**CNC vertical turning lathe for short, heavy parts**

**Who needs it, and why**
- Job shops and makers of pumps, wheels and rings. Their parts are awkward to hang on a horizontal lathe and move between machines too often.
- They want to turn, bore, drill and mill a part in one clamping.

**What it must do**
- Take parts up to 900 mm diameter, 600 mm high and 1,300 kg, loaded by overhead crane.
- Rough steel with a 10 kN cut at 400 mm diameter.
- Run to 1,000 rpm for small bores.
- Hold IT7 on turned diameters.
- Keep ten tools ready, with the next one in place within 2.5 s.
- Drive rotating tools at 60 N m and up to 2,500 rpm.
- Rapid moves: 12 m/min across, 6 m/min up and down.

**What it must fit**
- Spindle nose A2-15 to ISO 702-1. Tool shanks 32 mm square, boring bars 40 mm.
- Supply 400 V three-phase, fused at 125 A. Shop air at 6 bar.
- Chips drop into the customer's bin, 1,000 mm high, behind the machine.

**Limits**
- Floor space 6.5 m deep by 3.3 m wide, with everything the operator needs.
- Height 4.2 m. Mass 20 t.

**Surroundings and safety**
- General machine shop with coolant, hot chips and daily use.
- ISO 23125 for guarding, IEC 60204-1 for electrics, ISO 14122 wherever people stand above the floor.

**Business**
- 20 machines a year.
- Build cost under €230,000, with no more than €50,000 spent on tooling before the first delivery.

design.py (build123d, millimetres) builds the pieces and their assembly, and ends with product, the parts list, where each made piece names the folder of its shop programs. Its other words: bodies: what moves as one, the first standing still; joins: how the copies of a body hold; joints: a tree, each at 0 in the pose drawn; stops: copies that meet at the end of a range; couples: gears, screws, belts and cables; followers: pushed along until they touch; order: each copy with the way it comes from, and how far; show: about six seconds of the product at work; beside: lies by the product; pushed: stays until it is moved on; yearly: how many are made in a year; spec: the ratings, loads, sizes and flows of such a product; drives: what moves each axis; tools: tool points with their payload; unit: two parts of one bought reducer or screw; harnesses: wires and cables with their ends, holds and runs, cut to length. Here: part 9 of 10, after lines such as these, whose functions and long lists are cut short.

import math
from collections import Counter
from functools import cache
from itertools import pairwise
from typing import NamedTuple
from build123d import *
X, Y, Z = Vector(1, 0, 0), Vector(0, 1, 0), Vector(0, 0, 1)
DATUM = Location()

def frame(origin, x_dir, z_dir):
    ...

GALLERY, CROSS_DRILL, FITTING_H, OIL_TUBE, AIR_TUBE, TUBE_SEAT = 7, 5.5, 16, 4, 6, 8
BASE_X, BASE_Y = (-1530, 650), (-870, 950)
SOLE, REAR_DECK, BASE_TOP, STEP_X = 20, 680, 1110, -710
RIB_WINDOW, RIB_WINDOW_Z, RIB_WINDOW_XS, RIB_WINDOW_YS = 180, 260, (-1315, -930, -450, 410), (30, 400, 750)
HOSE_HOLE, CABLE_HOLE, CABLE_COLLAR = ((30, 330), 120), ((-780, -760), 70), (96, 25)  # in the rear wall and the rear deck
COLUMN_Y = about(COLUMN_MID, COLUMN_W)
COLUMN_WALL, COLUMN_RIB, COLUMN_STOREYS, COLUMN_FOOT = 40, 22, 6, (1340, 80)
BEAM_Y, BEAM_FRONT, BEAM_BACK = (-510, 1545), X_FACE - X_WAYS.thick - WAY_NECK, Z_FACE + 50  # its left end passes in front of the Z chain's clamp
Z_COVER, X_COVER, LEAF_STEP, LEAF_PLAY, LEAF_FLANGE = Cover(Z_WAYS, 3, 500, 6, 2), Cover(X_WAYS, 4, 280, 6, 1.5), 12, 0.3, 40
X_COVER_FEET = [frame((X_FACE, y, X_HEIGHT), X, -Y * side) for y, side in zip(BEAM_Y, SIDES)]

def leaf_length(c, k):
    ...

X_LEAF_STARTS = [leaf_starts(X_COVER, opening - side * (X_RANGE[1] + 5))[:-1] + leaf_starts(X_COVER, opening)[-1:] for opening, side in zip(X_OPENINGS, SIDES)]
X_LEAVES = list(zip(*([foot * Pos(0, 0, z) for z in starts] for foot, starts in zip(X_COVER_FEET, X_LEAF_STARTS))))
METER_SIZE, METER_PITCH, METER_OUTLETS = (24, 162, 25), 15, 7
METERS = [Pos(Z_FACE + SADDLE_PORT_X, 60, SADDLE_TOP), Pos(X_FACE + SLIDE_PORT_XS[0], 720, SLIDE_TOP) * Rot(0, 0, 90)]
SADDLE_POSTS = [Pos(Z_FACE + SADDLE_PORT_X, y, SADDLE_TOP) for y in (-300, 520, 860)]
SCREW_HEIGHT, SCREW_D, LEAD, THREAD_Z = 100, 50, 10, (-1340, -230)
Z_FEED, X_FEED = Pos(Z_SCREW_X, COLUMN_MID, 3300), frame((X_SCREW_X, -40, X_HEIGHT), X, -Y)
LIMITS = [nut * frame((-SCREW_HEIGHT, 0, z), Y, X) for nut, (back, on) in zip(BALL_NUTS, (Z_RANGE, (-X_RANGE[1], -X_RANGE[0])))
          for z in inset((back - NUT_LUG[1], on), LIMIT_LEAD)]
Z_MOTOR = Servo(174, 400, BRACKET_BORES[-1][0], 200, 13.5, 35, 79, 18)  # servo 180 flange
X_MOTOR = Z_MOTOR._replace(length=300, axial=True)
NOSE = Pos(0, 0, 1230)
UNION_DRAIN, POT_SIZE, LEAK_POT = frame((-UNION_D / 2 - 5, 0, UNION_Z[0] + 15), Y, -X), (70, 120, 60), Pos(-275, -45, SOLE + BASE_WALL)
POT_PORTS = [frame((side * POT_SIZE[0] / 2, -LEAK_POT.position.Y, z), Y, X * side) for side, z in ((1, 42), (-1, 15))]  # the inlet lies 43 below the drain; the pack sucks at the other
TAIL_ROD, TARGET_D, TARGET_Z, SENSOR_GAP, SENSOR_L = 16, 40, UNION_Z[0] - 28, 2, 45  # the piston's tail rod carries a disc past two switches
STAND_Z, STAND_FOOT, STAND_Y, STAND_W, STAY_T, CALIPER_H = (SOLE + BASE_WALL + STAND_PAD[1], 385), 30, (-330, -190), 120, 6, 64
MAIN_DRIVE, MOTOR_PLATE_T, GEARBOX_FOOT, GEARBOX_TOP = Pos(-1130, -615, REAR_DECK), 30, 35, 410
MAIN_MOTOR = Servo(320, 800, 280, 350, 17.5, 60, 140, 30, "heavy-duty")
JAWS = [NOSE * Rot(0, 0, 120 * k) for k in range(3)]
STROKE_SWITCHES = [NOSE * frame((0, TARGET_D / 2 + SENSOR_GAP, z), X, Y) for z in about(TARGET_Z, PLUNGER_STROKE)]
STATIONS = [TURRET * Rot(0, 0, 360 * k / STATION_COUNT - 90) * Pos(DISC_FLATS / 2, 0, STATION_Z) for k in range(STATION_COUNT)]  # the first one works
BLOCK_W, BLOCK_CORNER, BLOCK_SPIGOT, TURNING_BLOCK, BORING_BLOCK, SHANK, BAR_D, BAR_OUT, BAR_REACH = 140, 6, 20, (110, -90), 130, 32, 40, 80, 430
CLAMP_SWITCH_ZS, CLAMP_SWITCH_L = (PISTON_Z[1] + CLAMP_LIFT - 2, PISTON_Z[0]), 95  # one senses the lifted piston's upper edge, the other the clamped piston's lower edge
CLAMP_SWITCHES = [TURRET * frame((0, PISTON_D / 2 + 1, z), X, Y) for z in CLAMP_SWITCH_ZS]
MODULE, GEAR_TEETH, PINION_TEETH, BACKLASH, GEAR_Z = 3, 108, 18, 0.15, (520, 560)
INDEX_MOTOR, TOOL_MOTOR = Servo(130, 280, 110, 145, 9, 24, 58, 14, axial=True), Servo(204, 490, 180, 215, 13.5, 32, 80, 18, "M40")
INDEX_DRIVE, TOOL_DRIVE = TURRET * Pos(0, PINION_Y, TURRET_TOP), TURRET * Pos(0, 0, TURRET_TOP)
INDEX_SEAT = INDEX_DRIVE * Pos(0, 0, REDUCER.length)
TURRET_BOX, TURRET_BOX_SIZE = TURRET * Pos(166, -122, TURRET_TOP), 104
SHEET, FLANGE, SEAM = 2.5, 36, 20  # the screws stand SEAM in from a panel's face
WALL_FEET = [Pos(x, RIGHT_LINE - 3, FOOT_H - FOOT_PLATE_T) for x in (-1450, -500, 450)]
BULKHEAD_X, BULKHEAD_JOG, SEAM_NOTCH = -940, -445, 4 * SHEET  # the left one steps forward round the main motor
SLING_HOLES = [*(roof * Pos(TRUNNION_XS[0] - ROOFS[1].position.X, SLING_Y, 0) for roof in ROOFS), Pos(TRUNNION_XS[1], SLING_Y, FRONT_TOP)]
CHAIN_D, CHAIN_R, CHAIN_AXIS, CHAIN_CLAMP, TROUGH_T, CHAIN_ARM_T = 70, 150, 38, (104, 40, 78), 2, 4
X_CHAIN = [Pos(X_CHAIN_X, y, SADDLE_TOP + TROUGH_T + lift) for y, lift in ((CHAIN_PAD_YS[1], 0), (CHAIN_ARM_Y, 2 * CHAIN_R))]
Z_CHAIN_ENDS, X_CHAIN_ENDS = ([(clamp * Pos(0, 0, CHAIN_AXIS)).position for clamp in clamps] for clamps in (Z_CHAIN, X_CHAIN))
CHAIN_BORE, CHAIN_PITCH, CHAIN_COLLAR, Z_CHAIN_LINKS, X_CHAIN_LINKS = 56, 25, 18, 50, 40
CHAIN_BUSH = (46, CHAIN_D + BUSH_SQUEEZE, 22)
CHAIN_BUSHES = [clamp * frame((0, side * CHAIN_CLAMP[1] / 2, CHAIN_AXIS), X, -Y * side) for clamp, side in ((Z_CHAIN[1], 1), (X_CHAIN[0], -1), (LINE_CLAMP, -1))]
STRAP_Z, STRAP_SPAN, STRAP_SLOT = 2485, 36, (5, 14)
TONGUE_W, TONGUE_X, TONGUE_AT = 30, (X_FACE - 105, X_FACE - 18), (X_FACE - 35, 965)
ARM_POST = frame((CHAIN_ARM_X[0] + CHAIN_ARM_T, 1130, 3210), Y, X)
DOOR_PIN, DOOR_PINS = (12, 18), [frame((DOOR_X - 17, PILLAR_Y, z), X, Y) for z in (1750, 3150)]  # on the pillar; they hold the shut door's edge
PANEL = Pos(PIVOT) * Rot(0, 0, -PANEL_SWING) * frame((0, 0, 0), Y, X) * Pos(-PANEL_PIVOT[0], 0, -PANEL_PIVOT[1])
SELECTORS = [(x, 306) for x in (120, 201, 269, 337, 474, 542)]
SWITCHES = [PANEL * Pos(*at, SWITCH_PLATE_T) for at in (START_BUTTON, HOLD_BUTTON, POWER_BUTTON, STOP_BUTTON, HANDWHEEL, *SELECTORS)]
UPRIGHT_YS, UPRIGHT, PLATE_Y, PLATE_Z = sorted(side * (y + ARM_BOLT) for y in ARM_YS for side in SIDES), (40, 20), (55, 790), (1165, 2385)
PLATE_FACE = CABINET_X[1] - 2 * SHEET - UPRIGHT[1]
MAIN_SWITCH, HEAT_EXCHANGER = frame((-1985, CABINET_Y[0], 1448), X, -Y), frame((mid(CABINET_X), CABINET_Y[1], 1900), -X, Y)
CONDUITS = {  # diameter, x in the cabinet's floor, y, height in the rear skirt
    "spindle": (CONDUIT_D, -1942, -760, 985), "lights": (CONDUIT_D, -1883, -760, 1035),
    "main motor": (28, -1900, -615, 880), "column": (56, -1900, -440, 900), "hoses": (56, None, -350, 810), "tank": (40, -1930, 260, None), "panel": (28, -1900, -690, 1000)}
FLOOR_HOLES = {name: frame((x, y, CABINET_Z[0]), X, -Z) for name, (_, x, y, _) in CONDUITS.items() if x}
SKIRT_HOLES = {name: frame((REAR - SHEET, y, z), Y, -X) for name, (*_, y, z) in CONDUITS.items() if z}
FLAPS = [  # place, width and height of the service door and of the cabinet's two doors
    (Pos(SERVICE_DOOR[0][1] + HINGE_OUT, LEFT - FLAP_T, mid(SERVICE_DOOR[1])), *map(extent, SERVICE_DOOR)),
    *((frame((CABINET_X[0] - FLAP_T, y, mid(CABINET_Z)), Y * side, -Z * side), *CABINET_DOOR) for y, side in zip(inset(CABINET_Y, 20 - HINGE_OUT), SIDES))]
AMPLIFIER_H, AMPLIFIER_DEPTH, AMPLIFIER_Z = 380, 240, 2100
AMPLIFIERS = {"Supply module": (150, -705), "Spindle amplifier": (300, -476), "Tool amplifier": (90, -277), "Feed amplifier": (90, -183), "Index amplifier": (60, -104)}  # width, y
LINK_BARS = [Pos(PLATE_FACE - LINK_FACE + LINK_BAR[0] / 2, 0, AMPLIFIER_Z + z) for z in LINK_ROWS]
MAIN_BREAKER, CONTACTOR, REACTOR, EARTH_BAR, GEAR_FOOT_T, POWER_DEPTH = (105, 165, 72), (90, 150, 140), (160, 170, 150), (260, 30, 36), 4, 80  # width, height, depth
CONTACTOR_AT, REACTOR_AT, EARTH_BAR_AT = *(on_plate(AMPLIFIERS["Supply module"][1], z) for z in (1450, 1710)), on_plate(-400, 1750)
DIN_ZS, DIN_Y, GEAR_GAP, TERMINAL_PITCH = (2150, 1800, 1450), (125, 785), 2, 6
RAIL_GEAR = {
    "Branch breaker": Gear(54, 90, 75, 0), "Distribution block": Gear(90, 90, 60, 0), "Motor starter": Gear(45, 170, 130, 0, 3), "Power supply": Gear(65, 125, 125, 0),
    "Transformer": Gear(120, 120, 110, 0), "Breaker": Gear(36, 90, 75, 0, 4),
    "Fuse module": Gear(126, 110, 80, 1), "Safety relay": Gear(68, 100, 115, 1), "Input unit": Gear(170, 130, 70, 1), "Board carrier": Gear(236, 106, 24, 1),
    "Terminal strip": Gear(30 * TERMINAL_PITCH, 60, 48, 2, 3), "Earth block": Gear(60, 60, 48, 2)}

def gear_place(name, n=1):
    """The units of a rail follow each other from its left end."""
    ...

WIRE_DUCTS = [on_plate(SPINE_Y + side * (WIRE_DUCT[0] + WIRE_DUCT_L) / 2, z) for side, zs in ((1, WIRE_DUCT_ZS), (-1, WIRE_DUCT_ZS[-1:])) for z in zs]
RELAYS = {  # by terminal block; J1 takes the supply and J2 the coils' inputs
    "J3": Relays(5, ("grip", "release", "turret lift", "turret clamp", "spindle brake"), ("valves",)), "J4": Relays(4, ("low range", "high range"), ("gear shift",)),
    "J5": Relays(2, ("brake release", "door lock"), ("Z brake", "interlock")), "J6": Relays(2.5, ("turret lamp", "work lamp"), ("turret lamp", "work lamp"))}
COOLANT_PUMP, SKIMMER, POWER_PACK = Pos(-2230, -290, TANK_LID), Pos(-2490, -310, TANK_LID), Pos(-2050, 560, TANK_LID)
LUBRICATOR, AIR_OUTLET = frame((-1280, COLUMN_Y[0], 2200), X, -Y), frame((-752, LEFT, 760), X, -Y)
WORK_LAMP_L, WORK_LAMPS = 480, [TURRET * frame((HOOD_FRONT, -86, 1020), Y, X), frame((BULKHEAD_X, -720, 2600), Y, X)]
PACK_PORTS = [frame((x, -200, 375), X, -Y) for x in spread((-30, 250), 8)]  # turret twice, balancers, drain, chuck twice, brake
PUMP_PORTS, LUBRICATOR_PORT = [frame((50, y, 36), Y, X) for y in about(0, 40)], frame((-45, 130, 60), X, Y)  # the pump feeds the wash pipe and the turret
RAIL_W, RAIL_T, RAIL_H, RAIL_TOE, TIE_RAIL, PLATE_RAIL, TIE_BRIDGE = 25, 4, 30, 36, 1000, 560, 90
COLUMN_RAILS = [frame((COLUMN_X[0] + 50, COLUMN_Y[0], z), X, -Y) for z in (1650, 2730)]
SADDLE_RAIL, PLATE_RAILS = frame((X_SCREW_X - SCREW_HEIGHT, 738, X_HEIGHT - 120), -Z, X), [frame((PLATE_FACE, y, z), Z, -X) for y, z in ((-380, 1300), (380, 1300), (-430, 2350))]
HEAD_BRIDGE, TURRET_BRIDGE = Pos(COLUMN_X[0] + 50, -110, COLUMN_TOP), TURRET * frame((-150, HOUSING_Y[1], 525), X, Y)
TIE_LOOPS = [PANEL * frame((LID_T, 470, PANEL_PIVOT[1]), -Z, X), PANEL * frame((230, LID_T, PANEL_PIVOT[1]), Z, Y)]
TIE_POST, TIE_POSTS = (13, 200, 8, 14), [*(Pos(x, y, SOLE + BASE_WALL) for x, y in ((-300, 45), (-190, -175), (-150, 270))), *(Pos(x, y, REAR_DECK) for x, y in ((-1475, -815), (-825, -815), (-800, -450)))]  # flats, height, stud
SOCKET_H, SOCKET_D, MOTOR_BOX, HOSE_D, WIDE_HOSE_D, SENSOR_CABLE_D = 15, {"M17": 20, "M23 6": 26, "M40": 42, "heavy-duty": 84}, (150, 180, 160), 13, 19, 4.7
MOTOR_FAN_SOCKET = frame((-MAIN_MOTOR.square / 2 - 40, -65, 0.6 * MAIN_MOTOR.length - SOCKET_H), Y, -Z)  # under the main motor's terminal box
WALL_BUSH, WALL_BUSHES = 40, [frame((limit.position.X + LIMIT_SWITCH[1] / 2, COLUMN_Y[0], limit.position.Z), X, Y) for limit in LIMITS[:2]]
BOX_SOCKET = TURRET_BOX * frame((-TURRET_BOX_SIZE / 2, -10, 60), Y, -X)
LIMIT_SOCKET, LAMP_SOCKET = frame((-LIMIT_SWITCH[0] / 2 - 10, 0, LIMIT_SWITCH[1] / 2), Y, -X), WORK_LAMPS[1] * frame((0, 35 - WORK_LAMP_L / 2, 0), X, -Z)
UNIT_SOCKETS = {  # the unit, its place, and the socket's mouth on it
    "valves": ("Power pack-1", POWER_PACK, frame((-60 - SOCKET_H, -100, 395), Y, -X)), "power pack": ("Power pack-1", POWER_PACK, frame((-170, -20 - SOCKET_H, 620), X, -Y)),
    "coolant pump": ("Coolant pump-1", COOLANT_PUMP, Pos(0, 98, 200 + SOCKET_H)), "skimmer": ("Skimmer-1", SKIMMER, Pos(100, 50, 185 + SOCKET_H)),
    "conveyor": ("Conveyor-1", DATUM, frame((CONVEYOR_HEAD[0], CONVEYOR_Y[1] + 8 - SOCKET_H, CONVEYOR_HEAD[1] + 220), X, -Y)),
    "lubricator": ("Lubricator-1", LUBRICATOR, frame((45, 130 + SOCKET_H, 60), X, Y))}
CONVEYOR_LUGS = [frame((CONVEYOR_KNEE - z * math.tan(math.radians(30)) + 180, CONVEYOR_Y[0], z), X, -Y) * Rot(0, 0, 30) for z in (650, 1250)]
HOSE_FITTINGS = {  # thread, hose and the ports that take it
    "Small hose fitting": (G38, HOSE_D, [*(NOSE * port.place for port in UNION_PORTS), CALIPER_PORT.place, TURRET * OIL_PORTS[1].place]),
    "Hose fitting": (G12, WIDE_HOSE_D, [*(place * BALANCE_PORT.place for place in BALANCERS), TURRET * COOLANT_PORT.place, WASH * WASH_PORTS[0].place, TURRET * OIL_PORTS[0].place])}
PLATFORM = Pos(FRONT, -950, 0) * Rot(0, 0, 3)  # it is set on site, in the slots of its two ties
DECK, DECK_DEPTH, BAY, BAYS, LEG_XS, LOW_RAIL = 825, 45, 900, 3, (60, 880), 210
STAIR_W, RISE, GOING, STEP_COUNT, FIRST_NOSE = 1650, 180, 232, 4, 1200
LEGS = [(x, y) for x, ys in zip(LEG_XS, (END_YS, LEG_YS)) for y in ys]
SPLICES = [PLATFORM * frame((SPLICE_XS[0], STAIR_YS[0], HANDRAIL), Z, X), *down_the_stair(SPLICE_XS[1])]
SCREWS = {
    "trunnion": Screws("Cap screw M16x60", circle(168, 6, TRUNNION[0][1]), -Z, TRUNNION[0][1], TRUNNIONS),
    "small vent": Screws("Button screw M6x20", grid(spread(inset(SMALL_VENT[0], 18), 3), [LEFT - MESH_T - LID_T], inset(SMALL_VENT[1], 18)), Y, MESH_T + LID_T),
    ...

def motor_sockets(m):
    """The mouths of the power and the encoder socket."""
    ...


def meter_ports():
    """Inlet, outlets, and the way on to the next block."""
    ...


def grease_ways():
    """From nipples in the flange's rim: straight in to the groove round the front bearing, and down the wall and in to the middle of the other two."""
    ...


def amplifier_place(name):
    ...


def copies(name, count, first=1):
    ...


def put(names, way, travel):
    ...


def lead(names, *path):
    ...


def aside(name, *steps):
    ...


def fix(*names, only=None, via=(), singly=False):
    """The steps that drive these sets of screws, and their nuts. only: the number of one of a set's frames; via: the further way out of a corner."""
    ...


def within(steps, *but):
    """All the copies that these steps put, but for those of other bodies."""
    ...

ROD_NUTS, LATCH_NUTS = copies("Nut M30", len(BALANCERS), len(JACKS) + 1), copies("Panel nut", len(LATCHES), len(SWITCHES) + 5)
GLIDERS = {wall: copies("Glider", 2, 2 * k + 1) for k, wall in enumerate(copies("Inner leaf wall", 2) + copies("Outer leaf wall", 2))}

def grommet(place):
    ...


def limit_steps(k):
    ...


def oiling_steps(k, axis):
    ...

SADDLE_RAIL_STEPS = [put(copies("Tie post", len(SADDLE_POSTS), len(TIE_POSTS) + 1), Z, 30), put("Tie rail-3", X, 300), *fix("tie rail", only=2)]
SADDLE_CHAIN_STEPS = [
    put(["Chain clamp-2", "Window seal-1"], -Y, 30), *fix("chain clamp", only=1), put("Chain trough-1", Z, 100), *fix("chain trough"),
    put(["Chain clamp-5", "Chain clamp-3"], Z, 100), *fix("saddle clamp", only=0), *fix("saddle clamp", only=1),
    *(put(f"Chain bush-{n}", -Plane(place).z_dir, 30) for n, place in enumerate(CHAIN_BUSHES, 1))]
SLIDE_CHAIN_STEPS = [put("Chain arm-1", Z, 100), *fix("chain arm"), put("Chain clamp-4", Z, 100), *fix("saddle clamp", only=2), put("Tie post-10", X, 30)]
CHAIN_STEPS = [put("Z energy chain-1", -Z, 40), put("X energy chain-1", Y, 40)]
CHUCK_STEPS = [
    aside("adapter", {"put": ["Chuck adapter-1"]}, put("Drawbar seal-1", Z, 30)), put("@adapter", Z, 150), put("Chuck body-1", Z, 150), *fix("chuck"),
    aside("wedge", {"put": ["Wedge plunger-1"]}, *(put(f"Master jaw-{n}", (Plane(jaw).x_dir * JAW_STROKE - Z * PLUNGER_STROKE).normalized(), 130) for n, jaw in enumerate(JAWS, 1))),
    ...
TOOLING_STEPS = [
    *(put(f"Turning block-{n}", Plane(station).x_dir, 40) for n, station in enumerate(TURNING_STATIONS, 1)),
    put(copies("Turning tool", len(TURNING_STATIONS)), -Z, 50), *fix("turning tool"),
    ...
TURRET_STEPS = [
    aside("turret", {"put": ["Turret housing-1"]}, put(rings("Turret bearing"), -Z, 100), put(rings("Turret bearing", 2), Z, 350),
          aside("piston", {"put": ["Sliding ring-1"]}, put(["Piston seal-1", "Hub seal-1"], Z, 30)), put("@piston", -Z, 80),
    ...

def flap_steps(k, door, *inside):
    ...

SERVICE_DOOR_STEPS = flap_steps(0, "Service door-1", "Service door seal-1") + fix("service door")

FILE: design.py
DOOR_STEPS = [
    aside("door", {"put": ["Door skin-1"]}, put("Door rib-1", -Y, 30), put("Door rib-2", Y, 30), put("Door bar-1", -Z, 30), put("Door hook-1", -X, 60), put("Door hanger-1", Z, 30),
          put(["Window pane-1", "Window glass-1", "Pane gasket-1"], -X, 60), put("Window frame-1", -X, 60), *fix("window"), put("Door handle-1", X, 30), *fix("handle"),
          put(copies("Door roller", 2), -X, 30), put("Door rail-1", Y, 120), *fix("door rail"), put("Eye bolt-1", Z, 20), put("Interlock key-1", -X, 60), *fix("interlock key")),
    lead("@door", Z * 10, -X * 40, Z * 70, X * 1000)]
PANEL_STEPS = [
    aside("panel", {"put": ["Panel box-1"]}, put("Pivot sleeve-1", Z, 60), put("Pivot boss-1", -Z, 60),
          *(lead(f"Tie bridge-{n}", Plane(place).z_dir * 30, -Plane(PANEL).z_dir * 60) for n, place in enumerate(TIE_LOOPS, 3)),
          put(["Screen unit-1", "Screen-1"], Plane(PANEL).z_dir, 80), put("Switch plate-1", Plane(PANEL).z_dir, 30), put("Keypad-1", Plane(PANEL).z_dir, 50),
          *fix("screen unit", "switch plate", "keypad"),
          put(["Start button-1", "Hold button-1", "Power button-1", "Emergency stop-1", "Handwheel-1", "Key switch-1", *copies("Selector", len(SELECTORS))], Plane(PANEL).z_dir, 50),
          put(copies("Panel nut", len(SWITCHES) + 1), -Plane(PANEL).z_dir, 60),
          put(["Signal foot-1", "Signal body-1", "Green lens-1", "Amber lens-1", "Red lens-1"], Z, 50), put(f"Panel nut-{len(SWITCHES) + 2}", -Z, 34),
          put("Thrust washer-1", -Z, 30), put("Friction washer-1", Z, 20)),
    put("@panel", Z, 60), put("Panel bracket-1", Z, 30), *fix("panel bracket", only=1), put("Pivot screw-1", Z, 120)]
PANEL_BACK_STEPS = [lead("Panel back-1", -Plane(PANEL).z_dir * 3, Plane(PANEL).x_dir * 700), *fix("panel back")]
ENCLOSURE_STEPS = [
    lead("Bulkhead floor-1", Z * 5, -Y * 3, X * 100, -Y * 700), *fix("bulkhead floor"),
    aside("left bulkhead", {"put": ["Left bulkhead-1"]}, put("Chain clamp-1", X, 40), *fix("chain clamp", only=0), put("Slot seal-1", X, 100)),
    lead("@left bulkhead", Z * 850, -Y * 700), *fix("left bulkhead", via=[-X * 60]),
    put("Right bulkhead-1", Y, 800), *fix("right bulkhead"),
    aside("left skirt", {"put": ["Left skirt-1"]}, put("Pillar foot-1", Z, 30), put("Side raceway-1", Y, 200), put("Air coupling-1", -Y, 50), put(f"Panel nut-{len(SWITCHES) + 3}", Y, 60)),
    put("@left skirt", -Y, 250), *fix("left skirt", via=[Y * 23]),
    aside("apron", {"put": ["Apron-1"]}, put("Front drip sheet-1", -X, 100), put("Pedal socket-1", X, 50), put(f"Panel nut-{len(SWITCHES) + 4}", -X, 100)), put("@apron", X, 250), *fix("apron"),
    aside("sill", {"put": ["Sill-1"]}, put("Sill raceway-1", -X, 350)), put("@sill", X, 150), *fix("sill"),
    aside("right skirt", {"put": ["Right skirt-1"]}, put("Short raceway-1", -X, 350)), put("@right skirt", X, 150), *fix("right skirt"),
    aside("right lower wall", {"put": ["Right lower wall-1"]}, put("Wall drip sheet-1", -Y, 60), put(copies("Foot plate", len(WALL_FEET)), -Z, 30), put(copies("Levelling foot", len(WALL_FEET)), -Z, 60)),
    put("@right lower wall", Y, 200), *fix("right lower wall"),
    put("Left rear wall-1", -Y, 100), *fix("left rear wall"),
    aside("left wall", {"put": ["Left wall-1"]}, *(put(plate, Y, 60) for plate in copies("Burst plate", 2)), put(copies("Door pin", len(DOOR_PINS)), Y, 30), lead(copies("Nut M8", len(DOOR_PINS)), -Y * 20, -X * 100)),
    put("@left wall", -Y, 250), *fix("left wall", "left seam", via=[Y * 230]),
    put("Left top panel-1", -Y, 100), *fix("left top", "left top seam", via=[Y * 60]),
    put("Door track-1", Z, 30), *fix("track"), put("Interlock-1", Y, 150), *fix("interlock", via=[-X * 60]), *DOOR_STEPS,
    aside("front panel", {"put": ["Front panel-1"]}, put("Front rib-1", -Y, 30), put("Front rib-2", Y, 30), put("Rail bed-1", Z, 30), put("Rail stop-1", -Y, 30),
          put(copies("Rail block", 2), Z, 100), *fix("rail block"), put("Door buffer-1", -Y, 20), put(["Short raceway-2", "Burst plate-5"], -X, 60),
          put("Cable bracket-1", X, 30), *fix("panel bracket", only=0), *PANEL_STEPS),
    put("@front panel", Y, 1400), *fix("front panel"), lead("Small grommet-1", -Z * 60, -X * 300), put("Rail cover-1", Z, 120), *fix("rail cover"),
    put("Right rear wall-1", Y, 100), *fix("right rear wall", via=[-X * 30, -Y * 60]),
    aside("right wall", {"put": ["Right wall-1"]}, *(put(plate, -Y, 60) for plate in copies("Burst plate", 2, 3))),
    put("@right wall", Y, 150), *fix("right seam", via=[X * 300, -Y * 60]), *fix("right corner"),
    *(lead(screw, Z * 14, -Y * 130, X * (-200 - seat[0])) for screw, seat in zip(within(fix("right wall")), SCREWS["right wall"].seats)),
    put(["Lamp holder-2", "Lamp tube-2"], X, 300), *fix("work lamp", only=1),
    put(copies("Cabinet arm", 2), -X, 150), *fix("arm to column"), put("Rear skirt-1", -X, 165), *fix("rear skirt"),
    *(put(name, -X, 100) for name in copies("Rear panel", 2)), *fix("rear panel"),
    aside("roof", {"put": ["Roof panel-1"]}, put("Roof panel-2", -X, 50), *fix("roof seam", only=1)), put("@roof", Z, 100), *fix("roof"), *fix("roof seam", only=0),
    put(copies("Sling plug", len(SLING_HOLES)), Z, 20),
    put(["Long box cover-1", "Short box cover-1", "Small access plate-1", "Large access plate-1"], -Y, 50), *fix("long box", "short box", "small plate", "large plate"),
    *SERVICE_DOOR_STEPS]
SERVICE_STEPS = [
    aside("clean tank", {"put": ["Clean tank-1"]}, put("Clean tank end-1", -Y, 30)),
    aside("tanks", {"put": ["Chip tank-1"]}, put("Chip trough-1", X, 30), put("Chip tank end-1", -X, 30), put("Chip tank end-2", X, 30),
          put("@clean tank", -Y, 50), put("Weir screen-1", Z, 260), *fix("weir screen"), put("Tank lid-1", Z, 30), *fix("tank lid"),
          put(["Coolant pump-1", "Skimmer-1", "Power pack-1"], Z, 260), *fix("coolant pump", "skimmer", "power pack"), put(["Conveyor-1", "Conveyor shaft-1"], Z, 260)),
    put("@tanks", -X, 2200), *fix("chip tank", via=[Z * 110]),
    put("Chip chute-1", Y, 700), *fix("chute")]
AIR_STEPS = [put("Air hose-1", -Y, 60), put("Air unit-1", -X, 60), *fix("air unit")]
CABINET_DOOR_STEPS = [flap_steps(n, f"Cabinet door-{n}", f"Earth tab-{n}", f"Cabinet door seal-{n}") for n in (1, 2)]
CABINET_STEPS = [
    aside("cabinet", {"put": ["Cabinet-1"]}, put("Cabinet floor-1", -Z, 60), put("Cabinet roof-1", Z, 60),
          aside("air duct", {"put": ["Air duct-1"]}, put("Duct baffle-1", -X, 180)), put("@air duct", X, 50), put("Supply hub-1", Z, 30), *(put(bar, -X, 350) for bar in copies("Upright", len(UPRIGHT_YS))),
          put("Mullion-1", -X, 50), put("Sink gasket-1", -X, 350), put(["Drive plate-1", "Control plate-1"], -X, 350), *fix("mounting plate"),
          put([f"{name}-1" for name in AMPLIFIERS], -X, 480), *fix("amplifier"), put(copies("Link bar", len(LINK_BARS)), -X, 100), *fix("link bar"), put("Link cover-1", -X, 60), *fix("link cover"),
          put(["Main contactor-1", "Line reactor-1", "Earth bar-1", *copies("DIN rail", len(DIN_ZS)), *copies("Plate rail", len(PLATE_RAILS)), "Spine duct-1"], -X, 350),
          put(copies("Wire duct", len(DIN_ZS)), -X, 350), lead(f"Wire duct-{len(WIRE_DUCTS)}", -X * 190, -Y * 120, -X * 160), *fix("contactor", "reactor", "earth bar", "din rail", "plate rail", "wire duct"),
          put([piece for name, g in RAIL_GEAR.items() for piece in copies(name, g.count)], -X, 350), put("Relay board-1", -X, 350),
          lead("Small grommet-2", -X * 150, -Z * 50, -X * 200), lead("Main breaker-1", Y * 60, -X * 200),
          put(["Duct fan-1", "Duct grille-1", "Main switch-1", "Switch handle-1"], -Y, 120), put("Heat exchanger-1", Y, 30), *fix("duct fan", "duct grille", "main switch", "heat exchanger")),
    put("@cabinet", -X, 300), *fix("arm to cabinet", via=[-Z * 220]), put([*map(grommet, FLOOR_HOLES.values())], -Z, 20), put([*map(grommet, SKIRT_HOLES.values())], -X, 20),
    *fix("earth"), *CABINET_DOOR_STEPS[0], *CABINET_DOOR_STEPS[1]]
DOWNSTAIRS, ALONG_DECK = Plane(PLATFORM).x_dir, Plane(PLATFORM).y_dir
PLATFORM_STEPS = [
    aside("platform", {"put": ["Rail post-1"]},
          put("Rear beam-1", ALONG_DECK, 50), put("Leg-1", ALONG_DECK, 50),
          put(copies("Cross rail", len(LEGS)), DOWNSTAIRS, 50), put(copies("Leg", BAYS + 1, 2), DOWNSTAIRS, 50),
          put(copies("Bay rail", 2 * BAYS), DOWNSTAIRS, 60), put(copies("Foot plate", len(LEGS), len(WALL_FEET) + 1), -Z, 30),
          *(step for n in range(1, BAYS + 1) for step in (aside(f"deck {n}", {"put": [f"Deck panel-{n}"]}, put(f"Deck grating-{n}", -Z, 60)), put(f"@deck {n}", Z, 60))),
          put(copies("Rail post", 3, 2), DOWNSTAIRS, 50), put(copies("Side rail", 2), -ALONG_DECK, 60), put("Gusset-1", -ALONG_DECK, 60),
          put(["Stair head-1", *copies("Front rail", 2)], DOWNSTAIRS, 60), put(["Near handrail-1", "Far handrail-1"], Z, 50), put("Front handrail-1", Z, 60),
          put("Splice bar-1", DOWNSTAIRS, 110), put("Landing handrail-1", DOWNSTAIRS, 110), *fix("splice", only=0), put("Far stringer-1", DOWNSTAIRS, 60),
          *(step for n in range(STEP_COUNT, 0, -1) for step in (
              aside(f"step {n}", {"put": [f"Step-{n}"]}, put(f"Step grating-{n}", -Z, 100)), put(f"@step {n}", -ALONG_DECK, 60), *fix("far step", only=n - 1))),
          put("Near stringer-1", -ALONG_DECK, 60), *fix("near step", "top step", "riser", "post", "handrail"),
          *(step for k, (post, way) in enumerate((f"{name} post-{n}", way) for n in (1, 2) for name, way in (("Mid", Z), ("Foot", DOWNSTAIRS))) for step in (
              aside(post, {"put": [post]}, put(copies("Post sleeve", 2, 2 * k + 1), ALONG_DECK, 50)), put(f"@{post}", way, 250))),
          *fix("near mid post", "far mid post", "near foot post", "far foot post"),
          put([*copies("Landing rail", 2), *copies("Stair rail", 2)], -ALONG_DECK, 60),
          *(step for n, splice in enumerate(map(Plane, SPLICES[1:]), 1) for step in (
              aside(f"handrail {n}", {"put": [f"Stair handrail-{n}"]}, put(f"Splice bar-{n + 1}", -splice.z_dir, 110), put(f"Knee rail-{n}", -splice.z_dir, 110), *fix("splice", only=n)),
              put(f"@handrail {n}", -ALONG_DECK, 60))),
          put(copies("Levelling foot", len(LEGS), len(WALL_FEET) + 1), -Z, 60), put(copies("Stair pad", 2), -Z, 30)),
    put("@platform", X, 500), put(copies("Platform tie", 2), Z, 100), *fix("tie to base", "tie to deck")]


def feed_rotor(n, axis):
    return [*(f"{name}-{n}" for name in ("Ball screw", "Feed bearing inner ring", "Tail bearing inner ring", "Feed locknut", "Coupling")), f"{axis} motor shaft-1",
            *within(fix("coupling", only=n - 1))]


def flap_bodies(k, name, steps):
    latch = [f"Latch handle-{k + 1}", f"Latch cam-{k + 1}", *within(fix("latch cam", only=k))]
    return {name: within(steps, latch, copies("Hinge pin", 2 * len(FLAPS))), f"{name} latch": latch}


def joint(name, kind, on, moves, at, axis, **more):
    return {"name": name, "type": kind, "on": on, "moves": moves, "at": at, "axis": axis, **more}


def leaf_joint(name, k, side):
    """A free leaf of an X cover runs from its end plate until the lips behind it have caught."""
    drawn = X_LEAF_STARTS[side][k]
    body = f"{name} leaf {side + 1}"
    return joint(body, "slide", "saddle", body, X_LEAVES[k][side].position, Plane(X_COVER_FEET[side]).z_dir, range=(-drawn, sum(leaf_length(X_COVER, n) - X_COVER.t for n in range(k)) - drawn))


def flow(fluid, bar, place, way):
    """From the first mouth of a set of drillings to the last, or to the middle of a single one."""
    outlet = way[-1].place * Pos(0, 0, -3 if way[1:] else -way[0].depth / 2)
    return {"of": fluid, "bar": bar, "bore": 2, "in": (place * way[0].place * Pos(0, 0, -3)).position, "out": (place * outlet).position}


FLAP_NAMES = ("service door", "left cabinet door", "right cabinet door")
JAW_BODIES = {f"jaw {k + 1}": [*(f"{name}-{k + 1}" for name in ("Master jaw", "Top jaw", "Jaw nut")), f"Grease nipple-{len(grease_ways()) + k + 1}", *within(fix("top jaw", only=k))]
              for k in range(len(JAWS))}
PLUNGER_BODY = ["Wedge plunger-1", "Drawbar-1", "Chuck piston-1", *within(fix("draw bolt"))]

TURRET_BODIES = {
    "tool disc": ["Tool disc-1", "Disc cover-1", "Turret shaft-1", "Rotating ring-1", "Fitting ring-1", "Index gear-1", "Gear key-1", "Turret locknut-1", *copies("Turret bearing inner ring", 2),
                  *within(TOOLING_STEPS + fix("tool disc", "disc cover"))],
    "sliding ring": ["Sliding ring-1", "Piston seal-1", "Hub seal-1"],
    "index pinion": ["Index pinion-1", "Index motor shaft-1", "Pinion bearing inner ring-1"],
    "tool shaft": ["Tool shaft-1", "Tool motor shaft-1", "Bevel input-1", "Lower tool bearing inner ring-1", "Upper tool bearing inner ring-1"],
    "tool dog": ["Bevel output-1"]}
BODIES = {
    "frame": ["Base-1"],
    "spindle": [*(f"{name}-1" for name in ("Spindle", "Drive button", "Flinger", "Front bearing inner ring", "Thrust bearing inner ring", "Rear bearing inner ring", "Pulley spacer",
                                           "Front locknut", "Rear locknut", "Pulley key", "Spindle pulley", "Brake disc", "Cylinder flange", "Encoder ring", "Chuck cylinder")),
                "Front setting ring-1", "Rear setting ring-1", *copies("Inner spacer", 2), *within(CHUCK_STEPS + fix("brake disc", "cylinder flange", "chuck cylinder"), PLUNGER_BODY, *JAW_BODIES.values())],
    "plunger": PLUNGER_BODY,
    **JAW_BODIES,
    "motor pulley": ["Motor pulley-1", "Gearbox output-1", "Pulley washer-1", *within(fix("motor pulley"))],
    "main rotor": ["Main motor shaft-1", "Gearbox input-1"],
    "saddle": ["Saddle-1", "Z gib-1", "Z side liner-1", "Ball nut-1", "X motor case-1", "Top leaf-1", "Saddle guard-1", "Chain plate-1", "End plate-1",
               *(piece for name in ("Z keeper", "Z keeper liner", "Z face liner", "Balance rod", "End leaf", "X buffer") for piece in copies(name, 2)), *ROD_NUTS,
               *(f"{name}-2" for name in ("Drive bracket", "Tail bracket", "Feed cap", "Feed bearing outer ring", "Tail bearing outer ring")),
               *within(fix("Z keeper", "Z gib", "Z gib stop", "end plate", "top leaf", "saddle guard") + oiling_steps(0, "Z") + limit_steps(1) + SADDLE_CHAIN_STEPS + CHAIN_STEPS + SADDLE_RAIL_STEPS
                       + fix("ball nut", only=0) + fix("drive bracket", "drive dowel", "tail bracket", "tail dowel", "feed cap", "feed motor", only=1))],
    "z screw": feed_rotor(1, "Z"),
    "middle leaf": ["Middle leaf-1"],
    "upper leaf": ["Upper leaf-1"],
    **{f"{leaf.lower()} leaf {n}": [f"{leaf} leaf-{n}", f"{leaf} leaf wall-{n}", *GLIDERS[f"{leaf} leaf wall-{n}"]] for leaf in ("Inner", "Outer") for n in (1, 2)},
    "slide": ["Slide-1", "X gib-1", "X side liner-1", "Ball nut-2", *copies("X keeper", 2), *copies("X keeper liner", 2), *copies("X face liner", 2), *copies("Slide leaf", 2),
              *within(TURRET_STEPS + oiling_steps(1, "X") + SLIDE_CHAIN_STEPS + fix("X keeper", "X gib", "X gib stop", "slide leaf") + fix("ball nut", only=1), *TURRET_BODIES.values())],
    "x screw": feed_rotor(2, "X"),
    **TURRET_BODIES,
    "door": within(DOOR_STEPS),
    "control panel": within(PANEL_STEPS + PANEL_BACK_STEPS, ["Panel bracket-1"], within(fix("panel bracket"))),
    "switch handle": ["Switch handle-1"],
    **{body: members for k, steps in enumerate((SERVICE_DOOR_STEPS, *CABINET_DOOR_STEPS)) for body, members in flap_bodies(k, FLAP_NAMES[k], steps).items()},
    "conveyor shaft": ["Conveyor shaft-1"]}
INDEX_RATIO = GEAR_TEETH / PINION_TEETH
THRUST = 2000 * math.pi * 0.9 / LEAD  # newtons at a ball nut for each N m of its motor
TOOL_TIP = (STATIONS[0] * Pos(TURNING_BLOCK[0] + 40, 0, TURNING_BLOCK[1] - 8)).position


# ---- Harnesses but for the conduits under the cabinet. In a run, a number is the free length to the next stop; a dressed run is cut to its course.
WIRED = "Trunk grommet-2"  # the ends in the cabinet and on the tank are made once the grommets are in
LAID = "Heat exchanger-1"  # the cabinet is wired on the bench, once its last unit is in


def plug(on, by, place, **more):
    return {"on": on, "by": by, "at": place.position, "out": Plane(place).z_dir, "row": Plane(place).x_dir, **more}


def union(on, place, out=FITTING_H, **more):
    return plug(on, "fitting", place * Pos(0, 0, out), **more)


def motor_ends(name, motor, place, amplifier, y):
    """Power and encoder plugs at a motor, and under its amplifier."""
    power, encoder = (frame((PLATE_FACE - x, AMPLIFIERS[amplifier][1] + y, AMPLIFIER_Z - AMPLIFIER_H / 2), X, -Z) for x in (150, 60))
    return {f"{name} power": plug(f"{name} motor case-1", motor.plug, place * motor_sockets(motor)[0], **({"amps": 100} if motor is MAIN_MOTOR else {})),
            f"{name} encoder": plug(f"{name} motor case-1", "M17", place * motor_sockets(motor)[1]),
            f"{name} output": plug(f"{amplifier}-1", "ferrule", power, pitch=18 if motor is MAIN_MOTOR else 10, after=WIRED),
            f"{name} feedback": plug(f"{amplifier}-1", "D-sub 15", encoder, after=WIRED, fitted_in_place=True, keyed="marked sleeves")}


def tie(on, rail, y, d, x=0, **more):
    """Round a bundle of diameter d on a rail."""
    return {"tie": on, "at": (rail * Pos(x, y, RAIL_H + RAIL_T + d / 2)).position, "along": Plane(rail).y_dir, **more}


def post_tie(n, z, d, side=1, along=X):
    """Round a bundle of diameter d that passes a post on its left (1) or right (-1)."""
    return {"tie": f"Tie post-{n}", "at": [*TIE_POSTS, *SADDLE_POSTS][n - 1].position + Z * z + Z.cross(along) * side * (TIE_POST[0] + d) / 2, "along": along}


def bush(n, along):
    return {"by": f"Chain bush-{n}", "at": (CHAIN_BUSHES[n - 1] * Pos(0, 0, CHAIN_BUSH[2] / 2)).position, "along": along}


def glands(name):
    return {f"{name} {key}": {"by": grommet(places[name]), "at": places[name].position, "along": Plane(places[name]).z_dir, "after": WIRED}
            for key, places in (("floor", FLOOR_HOLES), ("skirt", SKIRT_HOLES)) if name in places}


def fork(at, along):
    return {"at": at, "along": along}


def covered(cover, *via):
    return {"via": via, "cover": cover}


def in_duct(duct, start, *way):
    return {"via": [start, 0, *way], "dressed": True, "in": duct}


def cable(kind, d, start, end, cores):
    """Cores are given as net, colour and amps."""
    return {"kind": kind, "d": d, "from": start, "to": end, "cores": [[net, str(n), str(n), colour, amps] for n, (net, colour, amps) in enumerate(cores, 1)]}


def power_cable(name, mm2, d, amps, *brake):
    cores = [*((f"{name} {phase}", colour, amps) for phase, colour in zip("UVW", ("brown", "black", "grey"))), ("PE", "green-yellow", 0), *brake]
    return cable(f"{len(cores)}x{mm2:g} screened chain cable 600 V", d, f"{name} output", f"{name} power", cores)


def encoder_cable(name):
    signals = zip(("+5V", "0V", "data", "data inverse", "request", "request inverse"), ("red 0.5 mm2", "black 0.5 mm2", "green", "yellow", "grey", "pink"), (0.3, 0.3, 0.02, 0.02, 0.02, 0.02))
    return cable("6x0.25 screened chain cable", 6.5, f"{name} feedback", f"{name} encoder", [(f"{name} {net}", colour, amps) for net, colour, amps in signals])


def switch_leads(*names):
    return [("3x0.34 chain cable", SENSOR_CABLE_D, name, [("+24V", "brown", 0.1), ("0V", "blue", 0.1), (name, "black", 0.01)]) for name in names]


def mains_lead(name, amps, phases="UVW"):
    cores = [*((f"{name} {phase}", colour, amps) for phase, colour in zip(phases, ("brown", "black", "grey") if phases[2:] else ("brown", "blue"))), ("PE", "green-yellow", 0)]
    return f"{len(cores)}x1.5 cable 600 V", 4 + len(cores), name, cores


def control_lead(name, mm2, d, nets, kind="cable"):
    """nets gives the amps of each core; the colours follow DIN 47100."""
    colours = ("white", "brown", "green", "yellow", "grey", "pink", "blue", "red")
    return f"{len(nets)}x{mm2} {kind}", d, name, [(net, colour, amps) for (net, amps), colour in zip(nets.items(), colours)]


STOP_NETS, DOOR_NETS = ([f"{name} {channel} {way}" for channel in "AB" for way in ("out", "back")] for name in ("stop", "door"))
RESET_NETS = ["reset out", "reset back"]
PUMP_AMPS, SMALL_LOADS = {"power pack": 7.5, "coolant pump": 2.6, "conveyor": 0.7}, {"skimmer": 0.2, "lubricator": 0.2, "motor fan": 0.5, "heat exchanger": 0.5}
SMALL_BREAKERS = {2: ["skimmer"], 3: ["lubricator", "motor fan"], 4: ["heat exchanger"]}
FIELD = {  # rows of terminals: the strip, its first pole, and the leads that leave the cabinet from under them
    "column terminals": (1, 1, [*switch_leads("Z low", "Z high", "X right", "X left", "turret lifted", "turret clamped"), control_lead("turret lamp", 0.75, 6, {"turret lamp": 0.9, "0V": 0.9}, "chain cable")]),
    "spindle terminals": (1, 21, [*switch_leads("drawbar down", "drawbar up"), control_lead("gear shift", 0.75, 6.2, {"low range": 3, "0V": 3, "high range": 3})]),
    "front terminals": (2, 1, [
        ("3x1 cable", 7, "panel supply", [("+24V", "brown", 3.2), ("0V", "blue", 3.2), ("PE", "green-yellow", 0)]),
        control_lead("panel stop", 0.5, 7, dict.fromkeys(STOP_NETS + RESET_NETS, 0.02)),
        control_lead("interlock", 0.5, 7.5, dict.fromkeys([*DOOR_NETS, "+24V", "door locked"], 0.02) | {"door lock": 0.3, "0V": 0.3}),
        control_lead("pedal", 0.5, 5, {"+24V": 0.01, "pedal": 0.01})]),
    "valve terminals": (2, 22, [control_lead("valves", 0.75, 9, dict.fromkeys(RELAYS["J3"].nets, 1.3) | {"0V": 3.9, "+24V": 0.01, "oil pressure": 0.01})]),
    "lamp terminals": (3, 1, [control_lead("work lamp", 0.75, 6, {"work lamp": 0.9, "0V": 0.9})]),
    "lubricator terminals": (3, 7, [mains_lead(name, SMALL_LOADS[name], "LN") for name in SMALL_BREAKERS[3]]),
    "tank terminals": (3, 13, [*(mains_lead(name, amps) for name, amps in PUMP_AMPS.items()), mains_lead("skimmer", SMALL_LOADS["skimmer"], "LN")])}


def terminals(row, side=-1):
    """The lower (-1) or upper (1) side of a row of terminals."""
    (n, first, leads), strip = FIELD[row], RAIL_GEAR["Terminal strip"]
    middle = first - 1 + sum(len(cores) for *_, cores in leads) / 2
    place = gear_place("Terminal strip", n) * frame((strip.width / 2 - middle * TERMINAL_PITCH, side * strip.height / 2, strip.depth / 2), -X, Y * side)
    return {row: plug(f"Terminal strip-{n}", "ferrule", place, pitch=TERMINAL_PITCH, after=WIRED if side < 0 else LAID)}


def field_cables(row):
    cables = [cable(kind, d, row, end, cores) for kind, d, end, cores in FIELD[row][2]]
    for pole, core in enumerate((core for each in cables for core in each["cores"]), 1):
        core[1] = str(pole)
    return cables


def wires(links):
    """Each link is net, end, end, size and amps; it takes the next free terminal of an end, unless it names the pin."""
    taken = Counter()

    def pin(end):
        taken[end] += 1
        return end if "." in end else f"{end}.{taken[end]}"
    return [[net, pin(start), pin(end), size, amps] for net, start, end, size, amps in links]


def loom(holds, start, courses, way=()):
    """The runs that follow each course of points and named stops from start. Where courses part, a fork is added to holds."""
    runs = []
    for step in dict.fromkeys(course[0] for course in courses if course):
        onward = [course[1:] for course in courses if course and course[0] == step]
        if not isinstance(step, str) and len({course[0] for course in onward}) > 1:
            name = f"fork {len(holds)}"
            holds[name], step = fork(step, (Vector(step) - (way[-1] if way else holds[start]["at"])).normalized()), name
        runs += [{"via": [start, 0, *way, step], "dressed": True}, *loom(holds, step, onward)] if isinstance(step, str) else loom(holds, start, onward, (*way, step))
    return runs


def hose(start, end, kind="hydraulic hose", d=HOSE_D):
    return {"kind": f"black {kind}", "colour": "black", "d": d, "from": start, "to": end}


def column_harness():
    """From cabinet, power pack and pump up the column, and through both chains to the turret."""
    users, limits = ("turret clamp", "turret lift", "left balancer", "right balancer"), ("Z low", "Z high", "X right", "X left")
    meters = [[meter * Pos(*port, METER_SIZE[2]) for port in meter_ports()] for meter in METERS]
    behind = (CHAIN_CLAMP[1] - CHAIN_BUSH[2]) / 2  # from a chain's end to the middle of its bush
    ends = {
        **motor_ends("Z", Z_MOTOR, Z_FEED, "Feed amplifier", -22), **motor_ends("X", X_MOTOR, X_FEED, "Feed amplifier", 22),
        **motor_ends("Tool", TOOL_MOTOR, TOOL_DRIVE, "Tool amplifier", 0), **motor_ends("Index", INDEX_MOTOR, INDEX_SEAT, "Index amplifier", 0),
        **{name: plug(f"Limit switch-{n}", "M12 4", place * LIMIT_SOCKET, after=f"Limit switch-{n}") for n, (name, place) in enumerate(zip(limits, LIMITS), 1)},
        **{name: plug(f"Clamp switch-{n}", "M12 4", place * Pos(0, 0, CLAMP_SWITCH_L), keyed="marked sleeves")
           for n, (name, place) in enumerate(zip(("turret lifted", "turret clamped"), CLAMP_SWITCHES), 1)},
        **terminals("column terminals"), "turret lamp": plug("Turret box-1", "M12 4", BOX_SOCKET),
        **{f"{name} valve": union("Power pack-1", POWER_PACK * port, after=WIRED) for name, port in zip(users, PACK_PORTS)},
        **dict(zip((*users[2:], "coolant", "wash", users[0]), (union(f"Hose fitting-{n}", place) for n, place in enumerate(HOSE_FITTINGS["Hose fitting"][2], 1)))),
        users[1]: union("Small hose fitting-4", HOSE_FITTINGS["Small hose fitting"][2][-1]),
        **{name: union("Coolant pump-1", COOLANT_PUMP * port, 45, after=WIRED) for name, port in zip(("wash pump", "pump"), PUMP_PORTS)},
        "lubricator": union("Lubricator-1", LUBRICATOR * LUBRICATOR_PORT), "saddle oil": union("Metering block-1", meters[0][0]),
        "onward oil": union("Metering block-1", meters[0][-1]), "slide oil": union("Metering block-2", meters[1][0])}
    holds = {
        **glands("column"), **glands("hoses"), "drives": fork((-1900, -230, 1580), Z), "cabinet rail": tie("Plate rail-1", PLATE_RAILS[0], 255, 15, 6, after=WIRED),
        "valves": fork((-2020, 100, 660), -Y), "pumps": fork((-1740, *CONDUITS["hoses"][2:]), X), "deck": post_tie(6, 180, WIDE_HOSE_D, -1, -Y),
        "foot": tie("Tie rail-1", COLUMN_RAILS[0], -330, 60), "low": tie("Tie rail-1", COLUMN_RAILS[0], 150, 60), "middle": tie("Tie rail-2", COLUMN_RAILS[1], -180, 60),
        "high": tie("Tie rail-2", COLUMN_RAILS[1], 130, 37), "top": tie("Tie rail-2", COLUMN_RAILS[1], 460, 37), "head": tie("Tie bridge-1", HEAD_BRIDGE, 0, 37),
        **{f"{name} bush": {"by": f"Wall bush-{n}", "at": place.position + Y * COLUMN_WALL / 2, "along": Y} for n, (name, place) in enumerate(zip(limits, WALL_BUSHES), 1)},
        "Z strap": {"tie": "Left bulkhead-1", "at": (BULKHEAD_X + 27, Z_CHAIN_ENDS[0].Y, STRAP_Z), "along": -Z}, "Z fixed": {"by": "Chain clamp-1", "at": Z_CHAIN_ENDS[0], "along": -Z},
        "Z moving": bush(1, -Z), "X fixed": bush(2, Y), "X moving": {"by": "Chain clamp-4", "at": X_CHAIN_ENDS[1], "along": Y},
        "saddle": bush(3, Y), "beam left": tie("Tie rail-3", SADDLE_RAIL, -485, 9, after="Limit switch-4"),
        "beam right": tie("Tie rail-3", SADDLE_RAIL, 340, 5, after="Limit switch-3"),
        "hood": {"tie": "Chain arm-1", "at": (*TONGUE_AT, X_CHAIN[1].position.Z + 22), "along": X},
        "index": {"tie": "Tie post-10", "at": (ARM_POST * Pos(0, TIE_POST[0] / 2 + 14, 146)).position, "along": Y}, "housing": tie("Tie bridge-2", TURRET_BRIDGE, 0, 30)}
    runs = [
        *(["drives", length, f"{name} {end}"] for name in ("Z", "X", "Tool", "Index") for end, length in (("output", 360), ("feedback", 340))),
        covered("ties", "drives", 540, "column floor"), covered("ties", "column terminals", 380, "cabinet rail", 435, "column floor"),
        covered("conduit 42", "column floor", 445, "column skirt"), covered("ties", "column skirt", 520, "foot"),
        *([f"{name} valve", 265, "valves"] for name in users), covered("spiral", "valves", 590, "pumps"), ["pump", 715, "pumps"], ["wash pump", 710, "pumps"],
        covered("spiral", "pumps", 150, "hoses skirt"), covered("ties", "hoses skirt", 605, "foot"), ["hoses skirt", 845, (-1130, -390, 830), "deck", 515, (-880, -690, 1030), "wash"],
        covered("ties", "foot", 482, "low", 752, "middle", 312, "high", 332, "top", 350, (-1450, -270, 3335), "head"),
        ["head", 600, "Z power"], ["head", 680, "Z encoder"], ["head", 345, "left balancer"], ["head", 740, "right balancer"],
        ["low", 530, (-1250, -370, 2010), "Z low bush", 500, "Z low"], ["high", 470, "Z high bush", 500, "Z high"], ["lubricator", 255, "middle"],
        covered("spiral", "middle", 980, (-1185, -480, 2815), (BULKHEAD_X - 12, -545, 2640), "Z strap", 117, "Z fixed"),
        {"via": ["Z fixed", Z_CHAIN_LINKS * CHAIN_PITCH + behind, Z_CHAIN_ENDS[0] + (X - Z * 3) * CHAIN_R, "Z moving"], "chain": True},
        ["Z moving", 245, "X power"], ["Z moving", 285, "X encoder"], ["Z moving", 935, (-685, BEAM_Y[0], 2570), (-725, -300, 2505), (-725, 150, 2500), "beam left", 827, "beam right", 135, "X right"],
        ["beam left", 90, "X left"],
        covered("spiral", "Z moving", 805, (-690, -600, 2900), "saddle", 1081, "X fixed"), ["saddle", 374, "saddle oil"], ["onward oil", 731, "X fixed"],
        {"via": ["X fixed", X_CHAIN_LINKS * CHAIN_PITCH + behind, X_CHAIN_ENDS[1] + (Y - Z) * CHAIN_R, "X moving"], "chain": True}, covered("spiral", "X moving", 242, "hood"),
        ["hood", 545, "Tool power"], ["hood", 550, "Tool encoder"], ["hood", 1075, (-100, 860, 3150), "coolant"], ["hood", 1025, (-150, 910, 3100), (-40, 915, 2790), "turret lamp"], ["hood", 440, "slide oil"],
        covered("spiral", "hood", 260, "index"), ["index", 580, "Index power"], ["index", 580, "Index encoder"], covered("spiral", "index", 965, (-220, 1370, 3050), "housing"),
        ["housing", 340, "turret clamp"], ["housing", 370, "turret lift"], ["housing", 305, "turret lifted"], ["housing", 345, "turret clamped"]]
    cables = [
        power_cable("Z", 2.5, 12, 12, ("Z brake", "white 0.75 mm2", 1.2), ("0V", "blue 0.75 mm2", 1.2)), power_cable("X", 2.5, 10, 12), power_cable("Tool", 10, 17, 24), power_cable("Index", 1.5, 8.5, 6),
        *map(encoder_cable, ("Z", "X", "Tool", "Index")), *field_cables("column terminals"),
        *(hose(f"{name} valve", name, d=HOSE_D if name == "turret lift" else WIDE_HOSE_D) for name in users),
        *(hose(*pair, "coolant hose", WIDE_HOSE_D) for pair in (("pump", "coolant"), ("wash pump", "wash"))),
        hose("lubricator", "saddle oil", "PA hose", 6), hose("onward oil", "slide oil", "PA hose", 6)]
    return {"name": "Column", "after": "Flange guard-1", "ends": ends, "holds": holds, "runs": runs, "cables": cables}


def main_motor_ends(*which):
    ends = motor_ends("Main", MAIN_MOTOR, MAIN_DRIVE * Pos(0, 0, GEARBOX_TOP), "Spindle amplifier", -110)
    return {f"Main {key}": ends[f"Main {key}"] for key in which}


def main_motor_harness():
    return {"name": "Main motor", "after": WIRED, "ends": main_motor_ends("output", "power"), "holds": glands("main motor"),
            "runs": [["Main output", 815, "main motor floor", 440, "main motor skirt", 730, (-1420, -615, 1060), "Main power"]], "cables": [power_cable("Main", 35, CONDUITS["main motor"][0], 75)]}


def spindle_harness():
    """Both encoders, the gear shift, and the drawbar's switches under the spindle."""
    strokes, window = ("drawbar down", "drawbar up"), (RIB_WINDOW_YS[0] + 45, RIB_WINDOW_Z - 60)
    ends = {
        **main_motor_ends("feedback", "encoder"), **terminals("spindle terminals"),
        "Spindle feedback": motor_ends("Spindle", MAIN_MOTOR, DATUM, "Spindle amplifier", -60)["Spindle feedback"],
        "Spindle encoder": plug("Encoder head-1", "lead", frame((-29, STAND_Y[1] + 5, STAND_Z[1] - 14), Z, -X)),
        "gear shift": plug("Gearbox case-1", "M12 4", MAIN_DRIVE * frame((-200, -55, 235), X, -Y)),
        **{name: plug(f"Stroke switch-{n}", "M12 4", place * Pos(0, 0, SENSOR_L), keyed="marked sleeves") for n, (name, place) in enumerate(zip(strokes, STROKE_SWITCHES), 1)}}
    holds = {
        **glands("spindle"), "drives": fork((-1870, -550, 1700), Z), "motor": fork((-1480, -770, 985), X),
        "deck": post_tie(5, 170, 12), "spindle": post_tie(1, 170, 12), "stand": post_tie(2, 180, 6.5, -1, -Y),
        **{name: tie(f"Plate rail-{k + 1}", PLATE_RAILS[k], y, 11, -7, after=WIRED) for k, (name, y) in enumerate((("rail left", -200), ("rail right", -260)))}}
    runs = [
        ["Main feedback", 190, "drives", 700, (-1900, -560, 1350), "spindle floor"], ["Spindle feedback", 190, "drives"], ["spindle terminals", 250, "rail right", 703, "rail left", 330, "spindle floor"],
        covered("conduit 18", "spindle floor", 425, "spindle skirt"), ["spindle skirt", 120, "motor", 205, "gear shift"], ["motor", 1035, (-1400, -750, 1400), (-1420, -700, 1810), "Main encoder"],
        covered("sleeve", "motor", 675, (-1130, -815, 900), "deck", 1960, (*CABLE_HOLE[0], REAR_DECK), (-850, -720, 330), (RIB_WINDOW_XS[1], COLUMN_Y[0], window[1]), (STEP_X, *window), "spindle"),
        ["spindle", 290, "stand", 265, "Spindle encoder"], *(["spindle", 395, name] for name in strokes)]
    return {"name": "Spindle", "after": "@main drive", "ends": ends, "holds": holds, "runs": runs, "cables": [*map(encoder_cable, ("Main", "Spindle")), *field_cables("spindle terminals")]}


def spindle_hoses():
    users, (y, z) = ("leak oil", "grip", "release", "brake"), HOSE_HOLE[0]
    ends = {**{f"{name} valve": union("Power pack-1", POWER_PACK * port) for name, port in zip(users, PACK_PORTS[4:])}, users[0]: union("Leak-oil pot-1", LEAK_POT * POT_PORTS[1]),
            **{name: union(f"Small hose fitting-{n}", place) for n, (name, place) in enumerate(zip(users[1:], HOSE_FITTINGS["Small hose fitting"][2]), 1)}}
    holds = {"valves": fork((-1850, 160, 580), -Y), "pot": fork((-600, 25, 185), X), "spindle": post_tie(1, 110, 29, -1)}
    runs = [*([f"{name} valve", 210, "valves"] for name in users), covered("spiral", "valves", 1455, (BASE_X[0], y, z), (MAIN_DRIVE.position.X, y, 210), "pot", 303, "spindle"),
            ["pot", 315, users[0]], *(["spindle", 230, name] for name in users[1:3]), ["spindle", 510, (-230, -180, 300), "brake"]]
    return {"name": "Spindle hoses", "after": "@tanks", "ends": ends, "holds": holds, "runs": runs, "cables": [hose(f"{name} valve", name) for name in users]}


def drain_hose():
    ends = {"union": union("Rotary union-1", NOSE * UNION_DRAIN), "pot": union("Leak-oil pot-1", LEAK_POT * POT_PORTS[0])}
    return {"name": "Union drain", "after": "@spindle", "ends": ends, "runs": [["union", 153, "pot"]], "cables": [hose(*ends, "oil drain hose", WIDE_HOSE_D)]}


def tank_harness():
    """Down from the cabinet to the units on the tanks."""
    ends = {**terminals("tank terminals"), **terminals("valve terminals"),
            **{name: plug(on, "M17", place * socket) for name, (on, place, socket) in UNIT_SOCKETS.items() if on != "Lubricator-1"}}
    holds = {**glands("tank"), "tank": fork((-2130, 230, 870), -X), **{name: tie("Conveyor-1", lug, 0, 8) for name, lug in zip(("knee", "crest"), CONVEYOR_LUGS)}}
    runs = [covered("ties", "tank terminals", 550, "tank floor"), ["valve terminals", 430, "tank floor"], covered("conduit 30", "tank floor", 345, "tank"),
            ["tank", 385, "valves"], ["tank", 275, "power pack"], ["tank", 610, "coolant pump"], ["tank", 735, "skimmer"], ["tank", 1260, (-2450, 600, 500), "knee", 695, "crest", 780, (-2630, 975, 1480), (-2690, 1100, 1520), "conveyor"]]
    cables = field_cables("tank terminals") + field_cables("valve terminals")
    return {"name": "Tank", "after": WIRED, "ends": ends, "holds": holds, "runs": runs, "cables": cables}


def lights_harness():
    """To the main motor's fan, and behind the column's rail to the lubricator and the lamp on the bulkhead."""
    on, place, socket = UNIT_SOCKETS["lubricator"]
    ends = {**terminals("lubricator terminals"), **terminals("lamp terminals"), "lubricator": plug(on, "M17", place * socket), "work lamp": plug("Lamp holder-2", "M12 4", LAMP_SOCKET),
            "motor fan": plug("Main motor case-1", "M17", MAIN_DRIVE * Pos(0, 0, GEARBOX_TOP) * MOTOR_FAN_SOCKET)}
    holds = {**glands("lights"), **{name: tie(on, rail * Pos(0, 0, -RAIL_T - 12), y, 12) for name, on, rail, y in (
        ("rail left", "Plate rail-1", PLATE_RAILS[0], -110), ("rail right", "Plate rail-2", PLATE_RAILS[1], -40),
        ("low", "Tie rail-1", COLUMN_RAILS[0], 60), ("middle", "Tie rail-2", COLUMN_RAILS[1], -400))}}
    runs = [["lubricator terminals", 285, "rail right"], ["lamp terminals", 245, "rail right", 865, (PLATE_FACE - 20, 0, 1345), "rail left", 410, "lights floor"],
            covered("conduit 18", "lights floor", 345, "lights skirt"), ["lights skirt", 720, (-1450, -720, 1150), (-1330, -680, 1400), "motor fan"],
            ["lights skirt", 890, (-1520, -700, 1150), (-1520, -400, 1520), "low", 645, (-1480, -320, 2190), "middle", 295, "lubricator"], ["middle", 770, (-1330, -330, 2470), "work lamp"]]
    cables = field_cables("lubricator terminals") + field_cables("lamp terminals")
    return {"name": "Lights", "after": "Lamp holder-2", "ends": ends, "holds": holds | {name: holds[name] | {"after": WIRED} for name in ("rail left", "rail right")}, "runs": runs, "cables": cables}


def turret_lamp_lead():
    at = WORK_LAMPS[0] * frame((0, -WORK_LAMP_L / 2, 36), X, -Y)
    ends = {"lamp": plug("Lamp holder-1", "lead", at), "box": plug("Turret box-1", "lead", Pos(at.position.X, at.position.Y, TURRET_BOX.position.Z + TURRET_BOX_SIZE))}
    kind, d, _, cores = FIELD["column terminals"][2][-1]
    return {"name": "Turret lamp", "after": "Lamp holder-1", "ends": ends, "runs": [["box", 26, "lamp"]], "cables": [cable(kind, d, "box", "lamp", cores)]}


def edge(place, size, side, depth, x=0):
    """On the top (1) or bottom (-1) of a unit of this width and height."""
    return place * frame((x, side * size[1] / 2, depth), -X, Y * side)


def amplifier_edge(name, side, depth):
    return edge(amplifier_place(name), (0, AMPLIFIER_H), side, depth)


def earth_bar(side, x):
    return plug("Earth bar-1", "ferrule", edge(EARTH_BAR_AT, EARTH_BAR, side, 22, x), pitch=21)


def breaker_poles(side):
    return plug("Main breaker-1", "ferrule", edge(MAIN_SWITCH, MAIN_BREAKER, side, -SHEET - MAIN_BREAKER[2] / 2), pitch=35)


def phases(start, end, mm2, amps, names=("L1", "L2", "L3")):
    return [(net, start, end, f"{mm2} mm2 black 600 V", amps) for net in names]


def earth(start, end, mm2):
    return "PE", start, end, f"{mm2} mm2 green-yellow", 0
